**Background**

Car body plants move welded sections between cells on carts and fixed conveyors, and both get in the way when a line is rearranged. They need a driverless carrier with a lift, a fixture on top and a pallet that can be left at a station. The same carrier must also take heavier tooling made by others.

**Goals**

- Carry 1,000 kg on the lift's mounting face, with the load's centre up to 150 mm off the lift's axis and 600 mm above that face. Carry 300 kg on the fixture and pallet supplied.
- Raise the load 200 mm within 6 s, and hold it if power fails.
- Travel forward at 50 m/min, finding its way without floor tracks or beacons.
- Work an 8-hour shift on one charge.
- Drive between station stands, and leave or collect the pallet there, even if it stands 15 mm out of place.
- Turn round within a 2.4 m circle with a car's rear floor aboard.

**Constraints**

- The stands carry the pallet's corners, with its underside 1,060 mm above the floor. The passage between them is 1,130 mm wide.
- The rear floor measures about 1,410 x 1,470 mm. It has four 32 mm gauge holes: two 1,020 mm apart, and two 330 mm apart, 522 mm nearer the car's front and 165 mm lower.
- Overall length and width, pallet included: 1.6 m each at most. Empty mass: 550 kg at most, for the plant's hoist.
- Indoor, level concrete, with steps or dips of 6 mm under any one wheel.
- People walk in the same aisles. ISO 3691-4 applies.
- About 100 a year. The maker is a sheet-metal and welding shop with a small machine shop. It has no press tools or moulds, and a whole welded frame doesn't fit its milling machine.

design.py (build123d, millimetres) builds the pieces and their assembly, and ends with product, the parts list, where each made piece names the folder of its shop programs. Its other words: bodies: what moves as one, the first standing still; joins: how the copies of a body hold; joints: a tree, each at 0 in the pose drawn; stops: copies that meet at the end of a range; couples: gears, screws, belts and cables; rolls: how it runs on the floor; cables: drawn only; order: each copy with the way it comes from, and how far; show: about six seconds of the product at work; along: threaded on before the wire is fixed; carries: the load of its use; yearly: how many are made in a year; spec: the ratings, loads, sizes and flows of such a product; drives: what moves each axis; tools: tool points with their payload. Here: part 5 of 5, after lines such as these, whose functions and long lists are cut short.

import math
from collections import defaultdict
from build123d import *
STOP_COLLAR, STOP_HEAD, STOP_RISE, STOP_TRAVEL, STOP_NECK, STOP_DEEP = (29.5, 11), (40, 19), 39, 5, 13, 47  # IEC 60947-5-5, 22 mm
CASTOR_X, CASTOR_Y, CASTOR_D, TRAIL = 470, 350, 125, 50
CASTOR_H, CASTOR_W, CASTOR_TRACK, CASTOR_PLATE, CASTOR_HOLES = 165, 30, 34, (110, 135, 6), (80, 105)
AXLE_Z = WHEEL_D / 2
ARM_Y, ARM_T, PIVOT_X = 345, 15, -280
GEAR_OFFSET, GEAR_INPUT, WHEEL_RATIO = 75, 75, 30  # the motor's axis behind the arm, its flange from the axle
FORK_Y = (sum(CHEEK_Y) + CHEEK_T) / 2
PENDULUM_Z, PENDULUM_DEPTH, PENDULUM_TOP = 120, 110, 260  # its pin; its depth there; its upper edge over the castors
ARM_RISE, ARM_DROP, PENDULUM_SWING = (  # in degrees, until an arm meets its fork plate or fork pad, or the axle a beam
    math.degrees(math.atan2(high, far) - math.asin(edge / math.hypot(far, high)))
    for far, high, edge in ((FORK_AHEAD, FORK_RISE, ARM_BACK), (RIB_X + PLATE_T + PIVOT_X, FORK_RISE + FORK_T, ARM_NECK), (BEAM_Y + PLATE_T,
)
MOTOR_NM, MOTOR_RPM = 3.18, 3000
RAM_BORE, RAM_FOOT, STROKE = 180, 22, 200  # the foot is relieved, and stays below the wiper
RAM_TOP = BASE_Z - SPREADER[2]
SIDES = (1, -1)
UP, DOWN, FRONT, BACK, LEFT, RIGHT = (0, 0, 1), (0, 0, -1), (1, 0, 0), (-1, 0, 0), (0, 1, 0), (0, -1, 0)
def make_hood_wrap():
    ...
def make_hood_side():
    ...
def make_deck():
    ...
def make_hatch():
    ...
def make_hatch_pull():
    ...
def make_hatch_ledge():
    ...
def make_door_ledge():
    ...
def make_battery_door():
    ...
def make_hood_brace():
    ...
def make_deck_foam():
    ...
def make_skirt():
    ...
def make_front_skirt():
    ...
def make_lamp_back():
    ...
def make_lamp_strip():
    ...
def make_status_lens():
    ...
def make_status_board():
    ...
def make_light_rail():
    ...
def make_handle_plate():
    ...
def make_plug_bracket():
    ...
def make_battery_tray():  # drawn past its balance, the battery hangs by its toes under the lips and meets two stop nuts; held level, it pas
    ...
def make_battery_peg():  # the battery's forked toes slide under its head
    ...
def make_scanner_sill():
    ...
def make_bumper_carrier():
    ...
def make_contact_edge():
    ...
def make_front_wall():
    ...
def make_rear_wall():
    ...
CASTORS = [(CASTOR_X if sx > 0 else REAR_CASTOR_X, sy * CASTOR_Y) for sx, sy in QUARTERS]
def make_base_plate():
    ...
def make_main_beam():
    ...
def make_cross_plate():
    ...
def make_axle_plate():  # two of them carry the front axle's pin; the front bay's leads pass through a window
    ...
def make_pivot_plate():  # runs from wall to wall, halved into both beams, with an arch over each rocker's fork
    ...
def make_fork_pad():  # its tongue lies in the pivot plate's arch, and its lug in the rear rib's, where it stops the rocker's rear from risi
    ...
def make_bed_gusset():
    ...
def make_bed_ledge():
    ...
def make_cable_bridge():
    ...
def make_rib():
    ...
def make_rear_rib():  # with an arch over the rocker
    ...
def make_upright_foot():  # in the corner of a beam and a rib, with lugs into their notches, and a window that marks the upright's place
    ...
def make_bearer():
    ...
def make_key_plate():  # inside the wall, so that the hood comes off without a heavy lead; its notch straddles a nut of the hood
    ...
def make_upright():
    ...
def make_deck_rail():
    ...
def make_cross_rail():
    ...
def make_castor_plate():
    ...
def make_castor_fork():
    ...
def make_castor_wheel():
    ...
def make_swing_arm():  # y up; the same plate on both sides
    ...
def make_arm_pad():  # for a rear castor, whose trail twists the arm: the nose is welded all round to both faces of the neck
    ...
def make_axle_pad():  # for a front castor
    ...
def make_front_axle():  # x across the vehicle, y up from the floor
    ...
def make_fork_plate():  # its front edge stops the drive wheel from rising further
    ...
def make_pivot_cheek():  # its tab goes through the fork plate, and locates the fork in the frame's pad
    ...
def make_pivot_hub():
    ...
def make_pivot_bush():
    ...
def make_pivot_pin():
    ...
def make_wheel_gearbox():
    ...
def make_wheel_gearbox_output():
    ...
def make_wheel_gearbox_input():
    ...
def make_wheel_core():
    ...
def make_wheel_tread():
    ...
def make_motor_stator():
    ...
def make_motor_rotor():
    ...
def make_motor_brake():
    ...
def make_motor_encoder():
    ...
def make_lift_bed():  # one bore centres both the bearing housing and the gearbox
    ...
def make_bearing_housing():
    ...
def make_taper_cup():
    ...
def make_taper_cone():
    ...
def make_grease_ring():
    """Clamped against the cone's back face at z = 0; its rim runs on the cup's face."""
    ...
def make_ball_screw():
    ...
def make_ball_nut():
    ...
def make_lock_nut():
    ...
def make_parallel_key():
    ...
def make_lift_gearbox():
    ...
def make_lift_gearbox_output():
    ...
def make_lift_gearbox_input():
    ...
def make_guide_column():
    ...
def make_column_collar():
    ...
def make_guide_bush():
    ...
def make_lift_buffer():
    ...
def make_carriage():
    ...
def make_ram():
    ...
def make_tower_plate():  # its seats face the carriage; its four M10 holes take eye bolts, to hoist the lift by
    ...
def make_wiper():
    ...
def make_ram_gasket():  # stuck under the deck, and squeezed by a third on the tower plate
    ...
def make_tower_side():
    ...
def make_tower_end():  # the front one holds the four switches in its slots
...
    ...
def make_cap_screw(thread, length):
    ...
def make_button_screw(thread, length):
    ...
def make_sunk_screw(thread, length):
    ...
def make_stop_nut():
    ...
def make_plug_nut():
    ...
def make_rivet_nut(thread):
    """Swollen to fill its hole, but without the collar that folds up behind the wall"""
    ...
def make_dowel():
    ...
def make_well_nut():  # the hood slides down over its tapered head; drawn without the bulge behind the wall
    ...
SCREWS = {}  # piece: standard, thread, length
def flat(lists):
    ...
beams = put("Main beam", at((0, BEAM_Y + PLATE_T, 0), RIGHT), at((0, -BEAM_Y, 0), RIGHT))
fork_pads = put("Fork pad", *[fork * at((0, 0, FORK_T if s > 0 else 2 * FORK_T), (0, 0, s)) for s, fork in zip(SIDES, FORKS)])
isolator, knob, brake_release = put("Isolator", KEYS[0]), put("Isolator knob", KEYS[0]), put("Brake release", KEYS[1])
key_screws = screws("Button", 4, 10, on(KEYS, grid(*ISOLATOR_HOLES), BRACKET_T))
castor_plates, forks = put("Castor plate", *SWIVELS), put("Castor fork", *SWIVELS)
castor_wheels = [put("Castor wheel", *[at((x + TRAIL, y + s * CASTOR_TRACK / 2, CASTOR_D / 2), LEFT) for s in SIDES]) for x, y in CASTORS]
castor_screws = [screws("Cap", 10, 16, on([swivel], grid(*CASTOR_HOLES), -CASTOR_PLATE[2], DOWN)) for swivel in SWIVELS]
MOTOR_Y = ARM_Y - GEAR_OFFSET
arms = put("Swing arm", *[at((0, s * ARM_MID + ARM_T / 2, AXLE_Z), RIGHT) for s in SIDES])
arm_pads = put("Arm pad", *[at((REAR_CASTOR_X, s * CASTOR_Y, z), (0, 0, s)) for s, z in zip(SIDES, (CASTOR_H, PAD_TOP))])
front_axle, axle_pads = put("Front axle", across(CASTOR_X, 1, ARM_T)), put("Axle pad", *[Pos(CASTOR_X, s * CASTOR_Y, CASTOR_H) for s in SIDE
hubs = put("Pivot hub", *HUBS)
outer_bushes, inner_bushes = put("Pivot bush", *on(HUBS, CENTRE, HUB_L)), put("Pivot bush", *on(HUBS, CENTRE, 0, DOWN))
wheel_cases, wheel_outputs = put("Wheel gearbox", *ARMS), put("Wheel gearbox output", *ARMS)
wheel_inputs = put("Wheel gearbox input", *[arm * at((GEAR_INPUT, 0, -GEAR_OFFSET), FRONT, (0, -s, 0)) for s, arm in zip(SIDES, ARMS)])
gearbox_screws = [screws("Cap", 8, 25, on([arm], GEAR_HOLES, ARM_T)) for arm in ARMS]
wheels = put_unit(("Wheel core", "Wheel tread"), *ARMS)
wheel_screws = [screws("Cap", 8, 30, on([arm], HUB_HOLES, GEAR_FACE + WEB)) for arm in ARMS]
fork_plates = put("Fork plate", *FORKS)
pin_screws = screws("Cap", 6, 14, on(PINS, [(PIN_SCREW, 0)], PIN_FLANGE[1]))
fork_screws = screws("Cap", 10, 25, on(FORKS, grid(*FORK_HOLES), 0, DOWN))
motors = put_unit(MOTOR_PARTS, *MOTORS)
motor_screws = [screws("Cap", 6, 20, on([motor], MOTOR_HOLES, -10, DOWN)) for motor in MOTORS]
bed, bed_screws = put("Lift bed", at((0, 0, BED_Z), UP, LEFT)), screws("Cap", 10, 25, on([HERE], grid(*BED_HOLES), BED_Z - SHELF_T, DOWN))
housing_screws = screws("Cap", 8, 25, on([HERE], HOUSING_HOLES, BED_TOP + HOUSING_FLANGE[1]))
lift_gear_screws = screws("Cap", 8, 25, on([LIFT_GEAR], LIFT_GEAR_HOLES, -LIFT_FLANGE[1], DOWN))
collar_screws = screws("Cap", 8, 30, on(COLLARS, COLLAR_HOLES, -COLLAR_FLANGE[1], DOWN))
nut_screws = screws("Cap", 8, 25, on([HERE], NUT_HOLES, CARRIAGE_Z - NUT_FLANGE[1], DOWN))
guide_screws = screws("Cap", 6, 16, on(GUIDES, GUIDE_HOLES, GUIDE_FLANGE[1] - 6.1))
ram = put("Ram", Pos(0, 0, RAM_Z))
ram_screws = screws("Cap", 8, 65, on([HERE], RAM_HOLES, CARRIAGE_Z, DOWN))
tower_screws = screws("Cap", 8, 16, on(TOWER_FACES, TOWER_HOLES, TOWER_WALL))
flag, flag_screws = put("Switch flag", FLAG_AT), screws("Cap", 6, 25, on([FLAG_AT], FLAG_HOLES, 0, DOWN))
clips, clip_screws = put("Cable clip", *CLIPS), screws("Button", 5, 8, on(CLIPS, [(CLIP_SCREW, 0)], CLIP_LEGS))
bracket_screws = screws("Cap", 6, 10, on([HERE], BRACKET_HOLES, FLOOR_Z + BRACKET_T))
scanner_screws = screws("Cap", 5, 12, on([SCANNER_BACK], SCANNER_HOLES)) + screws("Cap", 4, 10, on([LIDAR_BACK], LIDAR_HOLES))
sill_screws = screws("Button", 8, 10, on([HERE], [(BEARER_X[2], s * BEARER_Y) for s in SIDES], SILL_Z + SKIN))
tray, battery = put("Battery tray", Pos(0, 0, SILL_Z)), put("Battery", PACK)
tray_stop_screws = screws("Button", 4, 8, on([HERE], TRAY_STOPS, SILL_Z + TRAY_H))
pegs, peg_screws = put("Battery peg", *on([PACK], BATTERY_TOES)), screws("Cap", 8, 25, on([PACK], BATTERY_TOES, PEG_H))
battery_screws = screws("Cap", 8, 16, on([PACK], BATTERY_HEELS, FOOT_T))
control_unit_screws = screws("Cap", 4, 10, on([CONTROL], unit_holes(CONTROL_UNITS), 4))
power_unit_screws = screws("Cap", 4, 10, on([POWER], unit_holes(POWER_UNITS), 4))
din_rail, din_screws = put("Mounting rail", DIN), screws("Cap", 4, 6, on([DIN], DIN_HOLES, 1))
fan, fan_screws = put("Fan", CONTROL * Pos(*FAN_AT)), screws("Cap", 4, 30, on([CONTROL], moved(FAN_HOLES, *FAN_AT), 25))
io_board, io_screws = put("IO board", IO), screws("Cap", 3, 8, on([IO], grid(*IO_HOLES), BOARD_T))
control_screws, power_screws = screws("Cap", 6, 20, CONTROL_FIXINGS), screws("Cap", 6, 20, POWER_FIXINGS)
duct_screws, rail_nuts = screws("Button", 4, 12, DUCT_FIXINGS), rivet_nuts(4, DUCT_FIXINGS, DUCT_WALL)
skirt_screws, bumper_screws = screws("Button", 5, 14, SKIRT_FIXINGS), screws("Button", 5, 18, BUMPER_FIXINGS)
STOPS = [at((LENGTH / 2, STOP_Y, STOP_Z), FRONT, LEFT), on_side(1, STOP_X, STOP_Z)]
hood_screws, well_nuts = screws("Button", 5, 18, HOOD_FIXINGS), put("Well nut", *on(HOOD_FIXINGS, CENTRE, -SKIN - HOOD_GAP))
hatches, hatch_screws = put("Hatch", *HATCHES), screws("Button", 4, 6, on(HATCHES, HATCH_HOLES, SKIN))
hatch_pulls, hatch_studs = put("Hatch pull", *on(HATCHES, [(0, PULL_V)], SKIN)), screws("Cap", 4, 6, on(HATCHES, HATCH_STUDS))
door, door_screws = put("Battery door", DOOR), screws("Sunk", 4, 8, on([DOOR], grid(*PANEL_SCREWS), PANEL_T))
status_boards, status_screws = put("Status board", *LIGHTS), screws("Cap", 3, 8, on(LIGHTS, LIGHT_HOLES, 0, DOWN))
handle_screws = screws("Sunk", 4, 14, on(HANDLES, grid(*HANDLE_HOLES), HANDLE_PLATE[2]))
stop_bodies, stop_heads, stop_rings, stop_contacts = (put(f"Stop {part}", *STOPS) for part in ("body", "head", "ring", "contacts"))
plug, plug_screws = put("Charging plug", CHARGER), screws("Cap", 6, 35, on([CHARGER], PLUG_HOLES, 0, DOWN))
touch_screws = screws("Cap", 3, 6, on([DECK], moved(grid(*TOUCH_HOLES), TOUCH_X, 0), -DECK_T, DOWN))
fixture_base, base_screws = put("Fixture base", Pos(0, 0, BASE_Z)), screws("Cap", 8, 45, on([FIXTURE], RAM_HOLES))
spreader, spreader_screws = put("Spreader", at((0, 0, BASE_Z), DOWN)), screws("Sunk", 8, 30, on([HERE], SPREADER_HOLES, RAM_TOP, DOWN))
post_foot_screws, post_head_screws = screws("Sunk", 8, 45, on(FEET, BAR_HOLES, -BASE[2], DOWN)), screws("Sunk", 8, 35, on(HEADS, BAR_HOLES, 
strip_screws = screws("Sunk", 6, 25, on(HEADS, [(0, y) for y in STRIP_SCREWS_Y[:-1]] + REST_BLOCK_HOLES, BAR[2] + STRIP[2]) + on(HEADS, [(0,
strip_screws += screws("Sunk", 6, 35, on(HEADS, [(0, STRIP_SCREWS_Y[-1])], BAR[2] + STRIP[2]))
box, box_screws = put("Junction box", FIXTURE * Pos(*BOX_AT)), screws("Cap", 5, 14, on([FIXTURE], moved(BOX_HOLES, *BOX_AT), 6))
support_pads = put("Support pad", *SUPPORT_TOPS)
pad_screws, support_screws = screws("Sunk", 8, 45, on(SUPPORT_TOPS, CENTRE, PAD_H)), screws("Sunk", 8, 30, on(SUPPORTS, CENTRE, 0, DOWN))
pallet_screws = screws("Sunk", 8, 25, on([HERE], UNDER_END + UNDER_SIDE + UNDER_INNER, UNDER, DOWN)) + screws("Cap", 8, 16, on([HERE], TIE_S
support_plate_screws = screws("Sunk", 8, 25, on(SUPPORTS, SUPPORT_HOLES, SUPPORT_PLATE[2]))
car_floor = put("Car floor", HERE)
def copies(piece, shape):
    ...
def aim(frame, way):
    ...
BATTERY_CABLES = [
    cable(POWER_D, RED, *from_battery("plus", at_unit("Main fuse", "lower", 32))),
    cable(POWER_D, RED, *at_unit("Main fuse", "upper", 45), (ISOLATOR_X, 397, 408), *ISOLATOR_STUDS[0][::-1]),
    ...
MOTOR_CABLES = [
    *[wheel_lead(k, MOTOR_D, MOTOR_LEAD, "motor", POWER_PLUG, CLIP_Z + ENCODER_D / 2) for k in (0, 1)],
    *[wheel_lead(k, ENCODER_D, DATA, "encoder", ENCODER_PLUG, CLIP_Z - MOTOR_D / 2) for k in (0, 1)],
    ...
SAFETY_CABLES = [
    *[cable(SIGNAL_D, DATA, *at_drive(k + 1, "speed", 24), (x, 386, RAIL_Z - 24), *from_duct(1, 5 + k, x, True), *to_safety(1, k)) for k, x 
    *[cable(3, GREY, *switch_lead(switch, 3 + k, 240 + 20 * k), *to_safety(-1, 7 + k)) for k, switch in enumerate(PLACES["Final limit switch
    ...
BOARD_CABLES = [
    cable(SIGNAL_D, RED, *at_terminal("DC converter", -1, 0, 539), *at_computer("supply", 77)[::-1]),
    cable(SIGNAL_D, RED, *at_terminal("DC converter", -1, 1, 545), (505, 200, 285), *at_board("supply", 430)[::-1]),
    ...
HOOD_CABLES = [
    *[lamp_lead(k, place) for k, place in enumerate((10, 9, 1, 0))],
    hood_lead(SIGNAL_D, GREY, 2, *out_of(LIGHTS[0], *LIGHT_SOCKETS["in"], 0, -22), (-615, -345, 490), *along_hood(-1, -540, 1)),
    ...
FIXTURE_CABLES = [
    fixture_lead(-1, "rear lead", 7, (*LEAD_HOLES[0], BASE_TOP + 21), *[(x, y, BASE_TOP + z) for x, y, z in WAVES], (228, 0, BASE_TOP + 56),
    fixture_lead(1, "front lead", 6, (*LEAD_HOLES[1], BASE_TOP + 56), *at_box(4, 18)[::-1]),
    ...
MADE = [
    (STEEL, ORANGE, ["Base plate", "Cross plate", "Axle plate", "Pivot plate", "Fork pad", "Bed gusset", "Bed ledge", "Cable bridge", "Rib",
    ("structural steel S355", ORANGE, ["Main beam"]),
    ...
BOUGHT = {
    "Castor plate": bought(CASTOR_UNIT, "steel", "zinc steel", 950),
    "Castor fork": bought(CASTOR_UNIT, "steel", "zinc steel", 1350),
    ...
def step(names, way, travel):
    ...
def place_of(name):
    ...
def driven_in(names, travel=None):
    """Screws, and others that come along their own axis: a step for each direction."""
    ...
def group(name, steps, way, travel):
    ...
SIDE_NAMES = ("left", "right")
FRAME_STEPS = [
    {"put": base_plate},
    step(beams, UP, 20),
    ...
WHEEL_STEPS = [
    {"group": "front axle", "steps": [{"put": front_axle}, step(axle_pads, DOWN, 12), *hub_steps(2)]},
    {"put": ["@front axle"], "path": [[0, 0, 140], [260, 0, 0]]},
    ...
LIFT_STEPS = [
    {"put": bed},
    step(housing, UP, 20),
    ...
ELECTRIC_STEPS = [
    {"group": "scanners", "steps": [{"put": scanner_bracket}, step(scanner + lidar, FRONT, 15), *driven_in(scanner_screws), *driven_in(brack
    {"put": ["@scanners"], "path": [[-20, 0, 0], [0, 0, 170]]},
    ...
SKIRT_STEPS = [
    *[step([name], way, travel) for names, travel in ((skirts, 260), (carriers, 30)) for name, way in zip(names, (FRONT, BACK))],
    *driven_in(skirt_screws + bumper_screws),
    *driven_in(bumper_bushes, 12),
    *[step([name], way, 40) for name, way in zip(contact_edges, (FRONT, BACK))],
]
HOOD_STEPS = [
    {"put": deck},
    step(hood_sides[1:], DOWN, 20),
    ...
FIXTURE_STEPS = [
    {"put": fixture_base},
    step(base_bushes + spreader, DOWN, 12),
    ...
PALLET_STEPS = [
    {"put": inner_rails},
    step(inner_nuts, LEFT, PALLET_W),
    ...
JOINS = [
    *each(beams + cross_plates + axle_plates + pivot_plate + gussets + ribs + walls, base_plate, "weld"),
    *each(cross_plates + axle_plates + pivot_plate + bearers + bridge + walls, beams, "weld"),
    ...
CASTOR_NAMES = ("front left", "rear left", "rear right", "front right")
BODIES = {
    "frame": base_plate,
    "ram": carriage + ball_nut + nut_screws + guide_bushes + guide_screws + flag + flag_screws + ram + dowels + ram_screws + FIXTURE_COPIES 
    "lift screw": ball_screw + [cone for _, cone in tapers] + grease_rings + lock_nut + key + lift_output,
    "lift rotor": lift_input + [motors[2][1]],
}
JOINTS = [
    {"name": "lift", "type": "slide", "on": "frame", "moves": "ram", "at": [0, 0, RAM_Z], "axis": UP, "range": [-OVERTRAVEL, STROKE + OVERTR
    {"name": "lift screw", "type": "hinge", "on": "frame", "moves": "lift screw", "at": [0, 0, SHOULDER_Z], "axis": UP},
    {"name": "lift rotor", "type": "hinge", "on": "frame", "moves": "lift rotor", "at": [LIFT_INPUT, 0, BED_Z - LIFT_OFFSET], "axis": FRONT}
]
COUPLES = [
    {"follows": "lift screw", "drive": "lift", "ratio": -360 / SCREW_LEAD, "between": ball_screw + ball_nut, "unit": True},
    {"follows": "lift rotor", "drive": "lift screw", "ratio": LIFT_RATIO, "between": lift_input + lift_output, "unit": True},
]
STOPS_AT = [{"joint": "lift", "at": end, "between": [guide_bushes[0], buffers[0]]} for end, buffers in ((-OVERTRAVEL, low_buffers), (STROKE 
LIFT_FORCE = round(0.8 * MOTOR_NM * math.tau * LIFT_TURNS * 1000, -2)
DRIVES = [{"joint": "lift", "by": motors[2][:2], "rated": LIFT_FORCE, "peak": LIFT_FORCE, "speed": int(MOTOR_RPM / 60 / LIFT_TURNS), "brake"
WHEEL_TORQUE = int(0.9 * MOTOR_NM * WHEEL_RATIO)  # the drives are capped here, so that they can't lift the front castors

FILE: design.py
for k, (side, name) in enumerate(zip(SIDES, SIDE_NAMES)):
    arm, wheel, rotor = f"{name} arm", f"{name} wheel", f"{name} rotor"
    stator, shaft, brake, encoder = motors[k]
    BODIES[arm] = [arms[k], arm_pads[k], hubs[k], outer_bushes[k], inner_bushes[k], wheel_cases[k], stator, brake, encoder, *gearbox_screws[k], *motor_screws[k], castor_plates[1 + k], *castor_screws[1 + k]]
    BODIES[wheel] = [wheel_outputs[k], *wheels[k], *wheel_screws[k]]
    BODIES[rotor] = [wheel_inputs[k], shaft]
    JOINTS += [
        {"name": arm, "type": "hinge", "on": "frame", "moves": arm, "at": [PIVOT_X, side * FORK_Y, AXLE_Z], "axis": RIGHT, "range": [-ARM_DROP, ARM_RISE], "holds_by": "load"},
        {"name": wheel, "type": "hinge", "on": arm, "moves": wheel, "at": [0, side * ARM_Y, AXLE_Z], "axis": LEFT},
        {"name": rotor, "type": "hinge", "on": arm, "moves": rotor, "at": [GEAR_INPUT, side * MOTOR_Y, AXLE_Z], "axis": FRONT},
    ]
    COUPLES.append({"follows": rotor, "drive": wheel, "ratio": side * WHEEL_RATIO, "between": [wheel_inputs[k], wheel_outputs[k]], "unit": True})
    STOPS_AT += [{"joint": arm, "at": -ARM_DROP, "between": [arms[k], fork_pads[k]]}, {"joint": arm, "at": ARM_RISE, "between": [arms[k], fork_plates[k]]}]
    DRIVES.append({"joint": wheel, "by": [stator, shaft], "rated": WHEEL_TORQUE, "peak": WHEEL_TORQUE, "speed": MOTOR_RPM * 6 // WHEEL_RATIO, "brake": True})

BODIES["front axle"] = [*front_axle, *axle_pads, hubs[2], outer_bushes[2], inner_bushes[2], *castor_plates[::3], *flat(castor_screws[::3])]
JOINTS.append({"name": "front axle", "type": "hinge", "on": "frame", "moves": "front axle", "at": [CASTOR_X, 0, PENDULUM_Z], "axis": FRONT, "range": [-PENDULUM_SWING, PENDULUM_SWING], "holds_by": "load"})
STOPS_AT += [{"joint": "front axle", "at": -side * PENDULUM_SWING, "between": [*front_axle, beam]} for side, beam in zip(SIDES, beams)]

ROLLING = [[f"{name} wheel", tread] for name, (_, tread) in zip(SIDE_NAMES, wheels)]
for name, (x, y), carrier, fork, pair in zip(CASTOR_NAMES, CASTORS, ("front axle", "left arm", "right arm", "front axle"), forks, castor_wheels):
    BODIES[f"{name} fork"] = [fork]
    JOINTS.append({"name": f"{name} swivel", "type": "hinge", "on": carrier, "moves": f"{name} fork", "at": [x, y, CASTOR_H - 20], "axis": UP})
    for k, wheel in enumerate(pair):
        twin = f"{name} castor {k + 1}"
        BODIES[twin] = [wheel]
        JOINTS.append({"name": twin, "type": "hinge", "on": f"{name} fork", "moves": twin, "at": list(place_of(wheel).position), "axis": LEFT})
        ROLLING.append([twin, wheel])

for name, stop, head in zip(("front stop", "side stop"), STOPS, stop_heads):
    BODIES[name] = [head]
    JOINTS.append({"name": name, "type": "slide", "on": "frame", "moves": name, "at": list(stop.position), "axis": aim(stop, DOWN), "range": [0, STOP_TRAVEL]})

# The vehicle's payload stands on the ram, its centre within 150 mm of the axis and 600 above, on tooling made for it. This fixture is light tooling for one body part, and bears less.
PAYLOAD_KG, FIXTURE_LOAD_KG = 1000, 300
VEHICLE_KG, LIFT_KG, FIXTURE_KG = 300, 45, 60

if __name__ == "__main__":
    assembly = Compound(children=[
        *copies("Base plate", make_base_plate()),  # Base plate
        *copies("Main beam", make_main_beam()),  # Main beam
        *copies("Cross plate", make_cross_plate()),  # Cross plate
        *copies("Axle plate", make_axle_plate()),  # Axle plate
        *copies("Pivot plate", make_pivot_plate()),  # Pivot plate
        *copies("Cable bridge", make_cable_bridge()),  # Cable bridge
        *copies("Fork pad", make_fork_pad()),  # Fork pad
        *copies("Bed gusset", make_bed_gusset()),  # Bed gusset
        *copies("Bed ledge", make_bed_ledge()),  # Bed ledge
        *copies("Rib", make_rib()),  # Rib
        *copies("Rear rib", make_rear_rib()),  # Rear rib
        *copies("Upright foot", make_upright_foot()),  # Upright foot
        *copies("Front wall", make_front_wall()),  # Front wall
        *copies("Rear wall", make_rear_wall()),  # Rear wall
        *copies("Bearer", make_bearer()),  # Bearer
        *copies("Upright", make_upright()),  # Upright
        *copies("Deck rail", make_deck_rail()),  # Deck rail
        *copies("Cross rail", make_cross_rail()),  # Cross rail
        *copies("Key plate", make_key_plate()),  # Key plate
        *copies("Isolator", make_isolator()),  # Isolator
        *copies("Isolator knob", make_isolator_knob()),  # Isolator knob
        *copies("Brake release", make_brake_release()),  # Brake release
        *copies("Castor plate", make_castor_plate()),  # Castor plate
        *copies("Castor fork", make_castor_fork()),  # Castor fork
        *copies("Castor wheel", make_castor_wheel()),  # Castor wheel
        *copies("Swing arm", make_swing_arm()),  # Swing arm
        *copies("Arm pad", make_arm_pad()),  # Arm pad
        *copies("Front axle", make_front_axle()),  # Front axle
        *copies("Axle pad", make_axle_pad()),  # Axle pad
        *copies("Pivot hub", make_pivot_hub()),  # Pivot hub
        *copies("Pivot bush", make_pivot_bush()),  # Pivot bush
        *copies("Wheel gearbox", make_wheel_gearbox()),  # Wheel gearbox
        *copies("Wheel gearbox output", make_wheel_gearbox_output()),  # Wheel gearbox output
        *copies("Wheel gearbox input", make_wheel_gearbox_input()),  # Wheel gearbox input
        *copies("Wheel core", make_wheel_core()),  # Wheel core
        *copies("Wheel tread", make_wheel_tread()),  # Wheel tread
        *copies("Fork plate", make_fork_plate()),  # Fork plate
        *copies("Pivot cheek", make_pivot_cheek()),  # Pivot cheek
        *copies("Pivot pin", make_pivot_pin()),  # Pivot pin
        *copies("Motor stator", make_motor_stator()),  # Motor stator
        *copies("Motor rotor", make_motor_rotor()),  # Motor rotor
        *copies("Motor brake", make_motor_brake()),  # Motor brake
        *copies("Motor encoder", make_motor_encoder()),  # Motor encoder
        *copies("Lift bed", make_lift_bed()),  # Lift bed
        *copies("Bearing housing", make_bearing_housing()),  # Bearing housing
        *copies("Taper cup", make_taper_cup()),  # Taper cup
        *copies("Taper cone", make_taper_cone()),  # Taper cone
        *copies("Grease ring", make_grease_ring()),  # Grease ring
        *copies("Ball screw", make_ball_screw()),  # Ball screw
        *copies("Parallel key", make_parallel_key()),  # Parallel key
        *copies("Ball nut", make_ball_nut()),  # Ball nut
        *copies("Lock nut", make_lock_nut()),  # Lock nut
        *copies("Lift gearbox", make_lift_gearbox()),  # Lift gearbox
        *copies("Lift gearbox output", make_lift_gearbox_output()),  # Lift gearbox output
        *copies("Lift gearbox input", make_lift_gearbox_input()),  # Lift gearbox input
        *copies("Guide column", make_guide_column()),  # Guide column
        *copies("Column collar", make_column_collar()),  # Column collar
        *copies("Lift buffer", make_lift_buffer()),  # Lift buffer
        *copies("Carriage", make_carriage()),  # Carriage
        *copies("Guide bush", make_guide_bush()),  # Guide bush
        *copies("Ram", make_ram()),  # Ram
        *copies("Dowel", make_dowel()),  # Dowel
        *copies("Tower plate", make_tower_plate()),  # Tower plate
        *copies("Tower end", make_tower_end()),  # Tower end
        *copies("Tower side", make_tower_side()),  # Tower side
        *copies("Wiper", make_wiper()),  # Wiper
        *copies("Switch flag", make_switch_flag()),  # Switch flag
        *copies("Lift switch", make_lift_switch()),  # Lift switch
        *copies("Final limit switch", make_lift_switch()),  # Final limit switch
        *copies("Switch nut", make_switch_nut()),  # Switch nut
        *copies("Cable clip", make_cable_clip()),  # Cable clip
        *copies("Scanner bracket", make_scanner_bracket()),  # Scanner bracket
        *copies("Scanner", make_scanner()),  # Scanner
        *copies("Lidar", make_lidar()),  # Lidar
        *copies("Scanner sill", make_scanner_sill()),  # Scanner sill
        *copies("Antenna", make_antenna()),  # Antenna
        *copies("Battery tray", make_battery_tray()),  # Battery tray
        *copies("Battery", make_battery()),  # Battery
        *copies("Stop nut", make_stop_nut()),  # Stop nut
        *copies("Battery peg", make_battery_peg()),  # Battery peg
        *copies("Control plate", make_control_plate()),  # Control plate
        *copies("Power plate", make_power_plate()),  # Power plate
        *copies("Navigation computer", make_navigation_computer()),  # Navigation computer
        *copies("Gyro", make_gyro()),  # Gyro
        *copies("Sounder", make_sounder()),  # Sounder
        *copies("Hood connector", make_hood_connector()),  # Hood connector
        *copies("Servo drive", make_servo_drive()),  # Servo drive
        *copies("Contactor", make_contactor()),  # Contactor
        *copies("Control fuse", make_branch_fuse()),  # Control fuse
        *copies("Chopper fuse", make_branch_fuse()),  # Chopper fuse
        *copies("Precharge fuse", make_branch_fuse()),  # Precharge fuse
        *copies("Main fuse", make_main_fuse()),  # Main fuse
        *copies("Precharge resistor", make_precharge_resistor()),  # Precharge resistor
        *copies("Brake chopper", make_brake_chopper()),  # Brake chopper
        *copies("Mounting rail", make_mounting_rail()),  # Mounting rail
        *copies("DC converter", make_dc_converter()),  # DC converter
        *copies("Safety controller", make_safety_controller()),  # Safety controller
        *copies("Ethernet switch", make_ethernet_switch()),  # Ethernet switch
        *copies("Radio client", make_radio_client()),  # Radio client
        *copies("Fan", make_fan()),  # Fan
        *copies("Board standoff", make_board_standoff()),  # Board standoff
        *copies("IO board", make_io_board()),  # IO board
        *copies("Rivet nut M6", make_rivet_nut(6)),  # Rivet nut M6
        *copies("Wiring duct", make_wiring_duct()),  # Wiring duct
        *copies("Duct cover", make_duct_cover()),  # Duct cover
        *copies("Rivet nut M4", make_rivet_nut(4)),  # Rivet nut M4
        *copies("Deck foam", make_deck_foam()),  # Deck foam
        *copies("Tie mount", make_tie_mount()),  # Tie mount
        *copies("Skirt", make_skirt()),  # Skirt
        *copies("Front skirt", make_front_skirt()),  # Front skirt
        *copies("Bumper carrier", make_bumper_carrier()),  # Bumper carrier
        *copies("Contact edge", make_contact_edge()),  # Contact edge
        *copies("Lead bush", make_lead_bush()),  # Lead bush
        *copies("Hood side", make_hood_side()),  # Hood side
        *copies("Hood wrap", make_hood_wrap()),  # Hood wrap
        *copies("Deck", make_deck()),  # Deck
        *copies("Well nut", make_well_nut()),  # Well nut
        *copies("Rivet nut M5", make_rivet_nut(5)),  # Rivet nut M5
        *copies("Hatch", make_hatch()),  # Hatch
        *copies("Hatch pull", make_hatch_pull()),  # Hatch pull
        *copies("Hatch ledge", make_hatch_ledge()),  # Hatch ledge
        *copies("Battery door", make_battery_door()),  # Battery door
        *copies("Door ledge", make_door_ledge()),  # Door ledge
        *copies("Hood brace", make_hood_brace()),  # Hood brace
        *copies("Lamp back", make_lamp_back()),  # Lamp back
        *copies("Front lamp strip", make_lamp_strip()),  # Front lamp strip
        *copies("Rear lamp strip", make_lamp_strip()),  # Rear lamp strip
        *copies("Status lens", make_status_lens()),  # Status lens
        *copies("Light rail", make_light_rail()),  # Light rail
        *copies("Status board", make_status_board()),  # Status board
        *copies("Handle plate", make_handle_plate()),  # Handle plate
        *copies("Handle cup", make_handle_cup()),  # Handle cup
        *copies("Handle paddle", make_handle_paddle()),  # Handle paddle
        *copies("Stop body", make_stop_body()),  # Stop body
        *copies("Stop head", make_stop_head()),  # Stop head
        *copies("Stop ring", make_stop_ring()),  # Stop ring
        *copies("Stop contacts", make_stop_contacts()),  # Stop contacts
        *copies("Plug bracket", make_plug_bracket()),  # Plug bracket
        *copies("Charging plug", make_charging_plug()),  # Charging plug
        *copies("Plug nut", make_plug_nut()),  # Plug nut
        *copies("Touch panel", make_touch_panel()),  # Touch panel
        *copies("Push button", make_push_button()),  # Push button
        *copies("Button nut", make_button_nut()),  # Button nut
        *copies("Blanking plug", make_blanking_plug()),  # Blanking plug
        *copies("Ram gasket", make_ram_gasket()),  # Ram gasket
        *copies("Grommet", make_grommet()),  # Grommet
        *copies("Fixture base", make_fixture_base()),  # Fixture base
        *copies("Spreader", make_spreader()),  # Spreader
        *copies("Foot bar", make_foot_bar()),  # Foot bar
        *copies("Head bar", make_head_bar()),  # Head bar
        *copies("Post", make_post()),  # Post
        *copies("Locating pin", make_locating_pin()),  # Locating pin
        *copies("Rest strip", make_rest_strip()),  # Rest strip
        *copies("Pallet sensor", make_pallet_sensor()),  # Pallet sensor
        *copies("Rest block", make_rest_block()),  # Rest block
        *copies("Junction box", make_junction_box()),  # Junction box
        *copies("Split bush", make_split_bush()),  # Split bush
        *copies("Inner rail", make_inner_rail()),  # Inner rail
        *copies("Side rail", make_side_rail()),  # Side rail
        *copies("End rail", make_end_rail()),  # End rail
        *copies("End cap", make_end_cap()),  # End cap
        *copies("Corner plate", make_corner_plate()),  # Corner plate
        *copies("Locating plate", make_locating_plate()),  # Locating plate
        *copies("Slotted plate", make_slotted_plate()),  # Slotted plate
        *copies("Rest plate", make_rest_plate()),  # Rest plate
        *copies("Tie plate", make_tie_plate()),  # Tie plate
        *copies("Support plate", make_support_plate()),  # Support plate
        *copies("Tall support", make_tall_support()),  # Tall support
        *copies("Short support", make_short_support()),  # Short support
        *copies("Support pad", make_support_pad()),  # Support pad
        *copies("Slot nut", make_slot_nut()),  # Slot nut
        *copies("Car floor", make_car_floor()),  # Car floor
        *copies("Button screw M4x10", make_button_screw(4, 10)),  # Button screw M4x10
        *copies("Cap screw M10x16", make_cap_screw(10, 16)),  # Cap screw M10x16
        *copies("Cap screw M8x25", make_cap_screw(8, 25)),  # Cap screw M8x25
        *copies("Cap screw M8x30", make_cap_screw(8, 30)),  # Cap screw M8x30
        *copies("Cap screw M8x45", make_cap_screw(8, 45)),  # Cap screw M8x45
        *copies("Cap screw M8x65", make_cap_screw(8, 65)),  # Cap screw M8x65
        *copies("Cap screw M6x14", make_cap_screw(6, 14)),  # Cap screw M6x14
        *copies("Cap screw M10x25", make_cap_screw(10, 25)),  # Cap screw M10x25
        *copies("Cap screw M6x20", make_cap_screw(6, 20)),  # Cap screw M6x20
        *copies("Cap screw M6x25", make_cap_screw(6, 25)),  # Cap screw M6x25
        *copies("Cap screw M6x16", make_cap_screw(6, 16)),  # Cap screw M6x16
        *copies("Button screw M5x8", make_button_screw(5, 8)),  # Button screw M5x8
        *copies("Cap screw M6x10", make_cap_screw(6, 10)),  # Cap screw M6x10
        *copies("Cap screw M5x12", make_cap_screw(5, 12)),  # Cap screw M5x12
        *copies("Button screw M8x10", make_button_screw(8, 10)),  # Button screw M8x10
        *copies("Button screw M4x8", make_button_screw(4, 8)),  # Button screw M4x8
        *copies("Cap screw M8x16", make_cap_screw(8, 16)),  # Cap screw M8x16
        *copies("Cap screw M4x10", make_cap_screw(4, 10)),  # Cap screw M4x10
        *copies("Cap screw M4x6", make_cap_screw(4, 6)),  # Cap screw M4x6
        *copies("Cap screw M4x30", make_cap_screw(4, 30)),  # Cap screw M4x30
        *copies("Cap screw M3x8", make_cap_screw(3, 8)),  # Cap screw M3x8
        *copies("Button screw M4x12", make_button_screw(4, 12)),  # Button screw M4x12
        *copies("Button screw M5x14", make_button_screw(5, 14)),  # Button screw M5x14
        *copies("Button screw M5x18", make_button_screw(5, 18)),  # Button screw M5x18
        *copies("Button screw M4x6", make_button_screw(4, 6)),  # Button screw M4x6
        *copies("Sunk screw M4x8", make_sunk_screw(4, 8)),  # Sunk screw M4x8
        *copies("Sunk screw M4x14", make_sunk_screw(4, 14)),  # Sunk screw M4x14
        *copies("Cap screw M6x35", make_cap_screw(6, 35)),  # Cap screw M6x35
        *copies("Cap screw M3x6", make_cap_screw(3, 6)),  # Cap screw M3x6
        *copies("Sunk screw M8x45", make_sunk_screw(8, 45)),  # Sunk screw M8x45
        *copies("Sunk screw M8x35", make_sunk_screw(8, 35)),  # Sunk screw M8x35
        *copies("Sunk screw M6x25", make_sunk_screw(6, 25)),  # Sunk screw M6x25
        *copies("Sunk screw M6x35", make_sunk_screw(6, 35)),  # Sunk screw M6x35
        *copies("Cap screw M5x14", make_cap_screw(5, 14)),  # Cap screw M5x14

        *copies("Sunk screw M8x30", make_sunk_screw(8, 30)),  # Sunk screw M8x30
        *copies("Sunk screw M8x25", make_sunk_screw(8, 25)),  # Sunk screw M8x25
    ])

product = {
    "name": "Heavy-load AGV with lifting fixture",
    "yearly": 100,
    "pieces": {
        **{piece: {"folder": piece.lower().replace(" ", "_"), "material": material, "finish": finish} for material, finish, pieces in MADE for piece in pieces},
        **BOUGHT,
        **{piece: {"bought": f"{standard} M{thread}x{length}"} for piece, (standard, thread, length) in SCREWS.items()},
    },
    "bodies": BODIES,
    "joins": JOINS,
    "joints": JOINTS,
    "stops": STOPS_AT,
    "couples": COUPLES,
    "drives": DRIVES,
    "tools": [{"on": ram[0], "at": [0, 0, RAM_TOP], "payload_kg": PAYLOAD_KG}],
    "rolls": {"along": FRONT, "wheels": ROLLING},
    # 48 V: battery, 100 A, through the 80 A fuse, the isolator and two contactors in series to three drives (30 A rated, capped at the motors' rated torque); 16 mm2. The side plug charges at 40 A.
    # The first contactor closes alone and charges the drives through the resistor across the second (2.4 A), behind a 1 A slow fuse that a shorted bus blows.
    # The chopper takes what the battery refuses when braking or lowering (6 A, 34 A for half a second), behind a 15 A slow fuse that its 29 A blow if it fails short.
    # The three branch fuses are fed with 16 mm2, and the resistor returns to the bus through the chopper's, so no thin lead is unfused.
    # 24 V: converter, 10 A, fed behind the isolator through the 10 A fuse. Its fused outputs go to computer (1 A), safety controller with scanner, coils, brakes and drive logic (4 A), switch, radio, lidar and touch panel (0.8 A), IO board (2 A).
    # 3.3 V: regulator on the IO board, 0.1 A.
    # Each motor and its brake: its drive's orange cable. Each encoder: its drive's green cable. Drives and battery: blue CAN chain from the computer.
    # The grey chain from the safety controller brings each drive its 24 V and both stop channels; from its far end the key-switched release frees the wheel brakes of a dead vehicle.
    # Both wheel drives pass their encoders' signals on to the safety controller. It picks the scanner's field by speed and direction, and stops the vehicle if it backs faster than 0.1 m/s.
    # Safety scanner and contact edges: the drives brake on a watched ramp, then torque goes off and the brakes fall; the contactors stay in.
    # Two emergency stops, overspeed and the chopper's thermal cut-out: the same ramp, then both contactors drop, until the reset button is pressed.
    # The lift's two final limits drop them at once. While the release's key is held in its second position, the safety controller passes over a tripped
    # limit, and the lift creeps back into its stroke, with the wheels' torque off.
    # The lidar in the slot only finds the way, over Ethernet; the safety scanner below it guards the path.
    # IO board: four corner lamps, status boards, sounder and fan on its switches; four buttons, two lift switches and two pallet sensors on its inputs.
    # All that is on the hood comes through one connector behind the front hatch, but for the charging leads and the antenna's, which unplug at battery and radio.
    # Plugs are drawn as part of their units, and the ties that hold the leads to uprights and rails are left out
    "cables": BATTERY_CABLES + MOTOR_CABLES + SAFETY_CABLES + BOARD_CABLES + HOOD_CABLES + FIXTURE_CABLES,
    "order": [
        *FRAME_STEPS,
        *WHEEL_STEPS,
        *group("lift", LIFT_STEPS, UP, 490),
        *driven_in(bed_screws),
        *ELECTRIC_STEPS,
        *SKIRT_STEPS,
        *group("hood", HOOD_STEPS, UP, 540),
        *driven_in(hood_screws),
        step(knob, LEFT, 22),
        step(battery, BACK, 450),
        *driven_in(battery_screws),
        *driven_in(door + hatches, 10),
        *driven_in(door_screws + hatch_screws),
        *driven_in(hatch_pulls, 16),
        *group("fixture", FIXTURE_STEPS, UP, 20),
        *driven_in(base_screws),
        *group("pallet", PALLET_STEPS, UP, 55),
        step(car_floor, UP, 250),
    ],
    "show": [
        {"move": {"roll": -700}, "seconds": 1.5},
        {"move": {"lift": STROKE}, "seconds": 1.5},
        {"move": {f"{name} swivel": 180 for name in CASTOR_NAMES}, "seconds": 0.6},
        {"move": {"roll": 0}, "seconds": 1.5},
        {"move": {"lift": 0}, "seconds": 1.5},
    ],
    "carries": [{"on": ram, "newtons": 9.81 * PAYLOAD_KG}, {"on": support_pads, "newtons": 9.81 * FIXTURE_LOAD_KG}],
    "spec": {"grams": 1000 * (VEHICLE_KG + LIFT_KG + FIXTURE_KG), "volts": 48, "run_hours": 8, "work": [{"drive": "lift", "by": "motor", "out": "lift", "travel": STROKE, "newtons": 9.81 * PAYLOAD_KG, "rated": LIFT_FORCE}]},
}
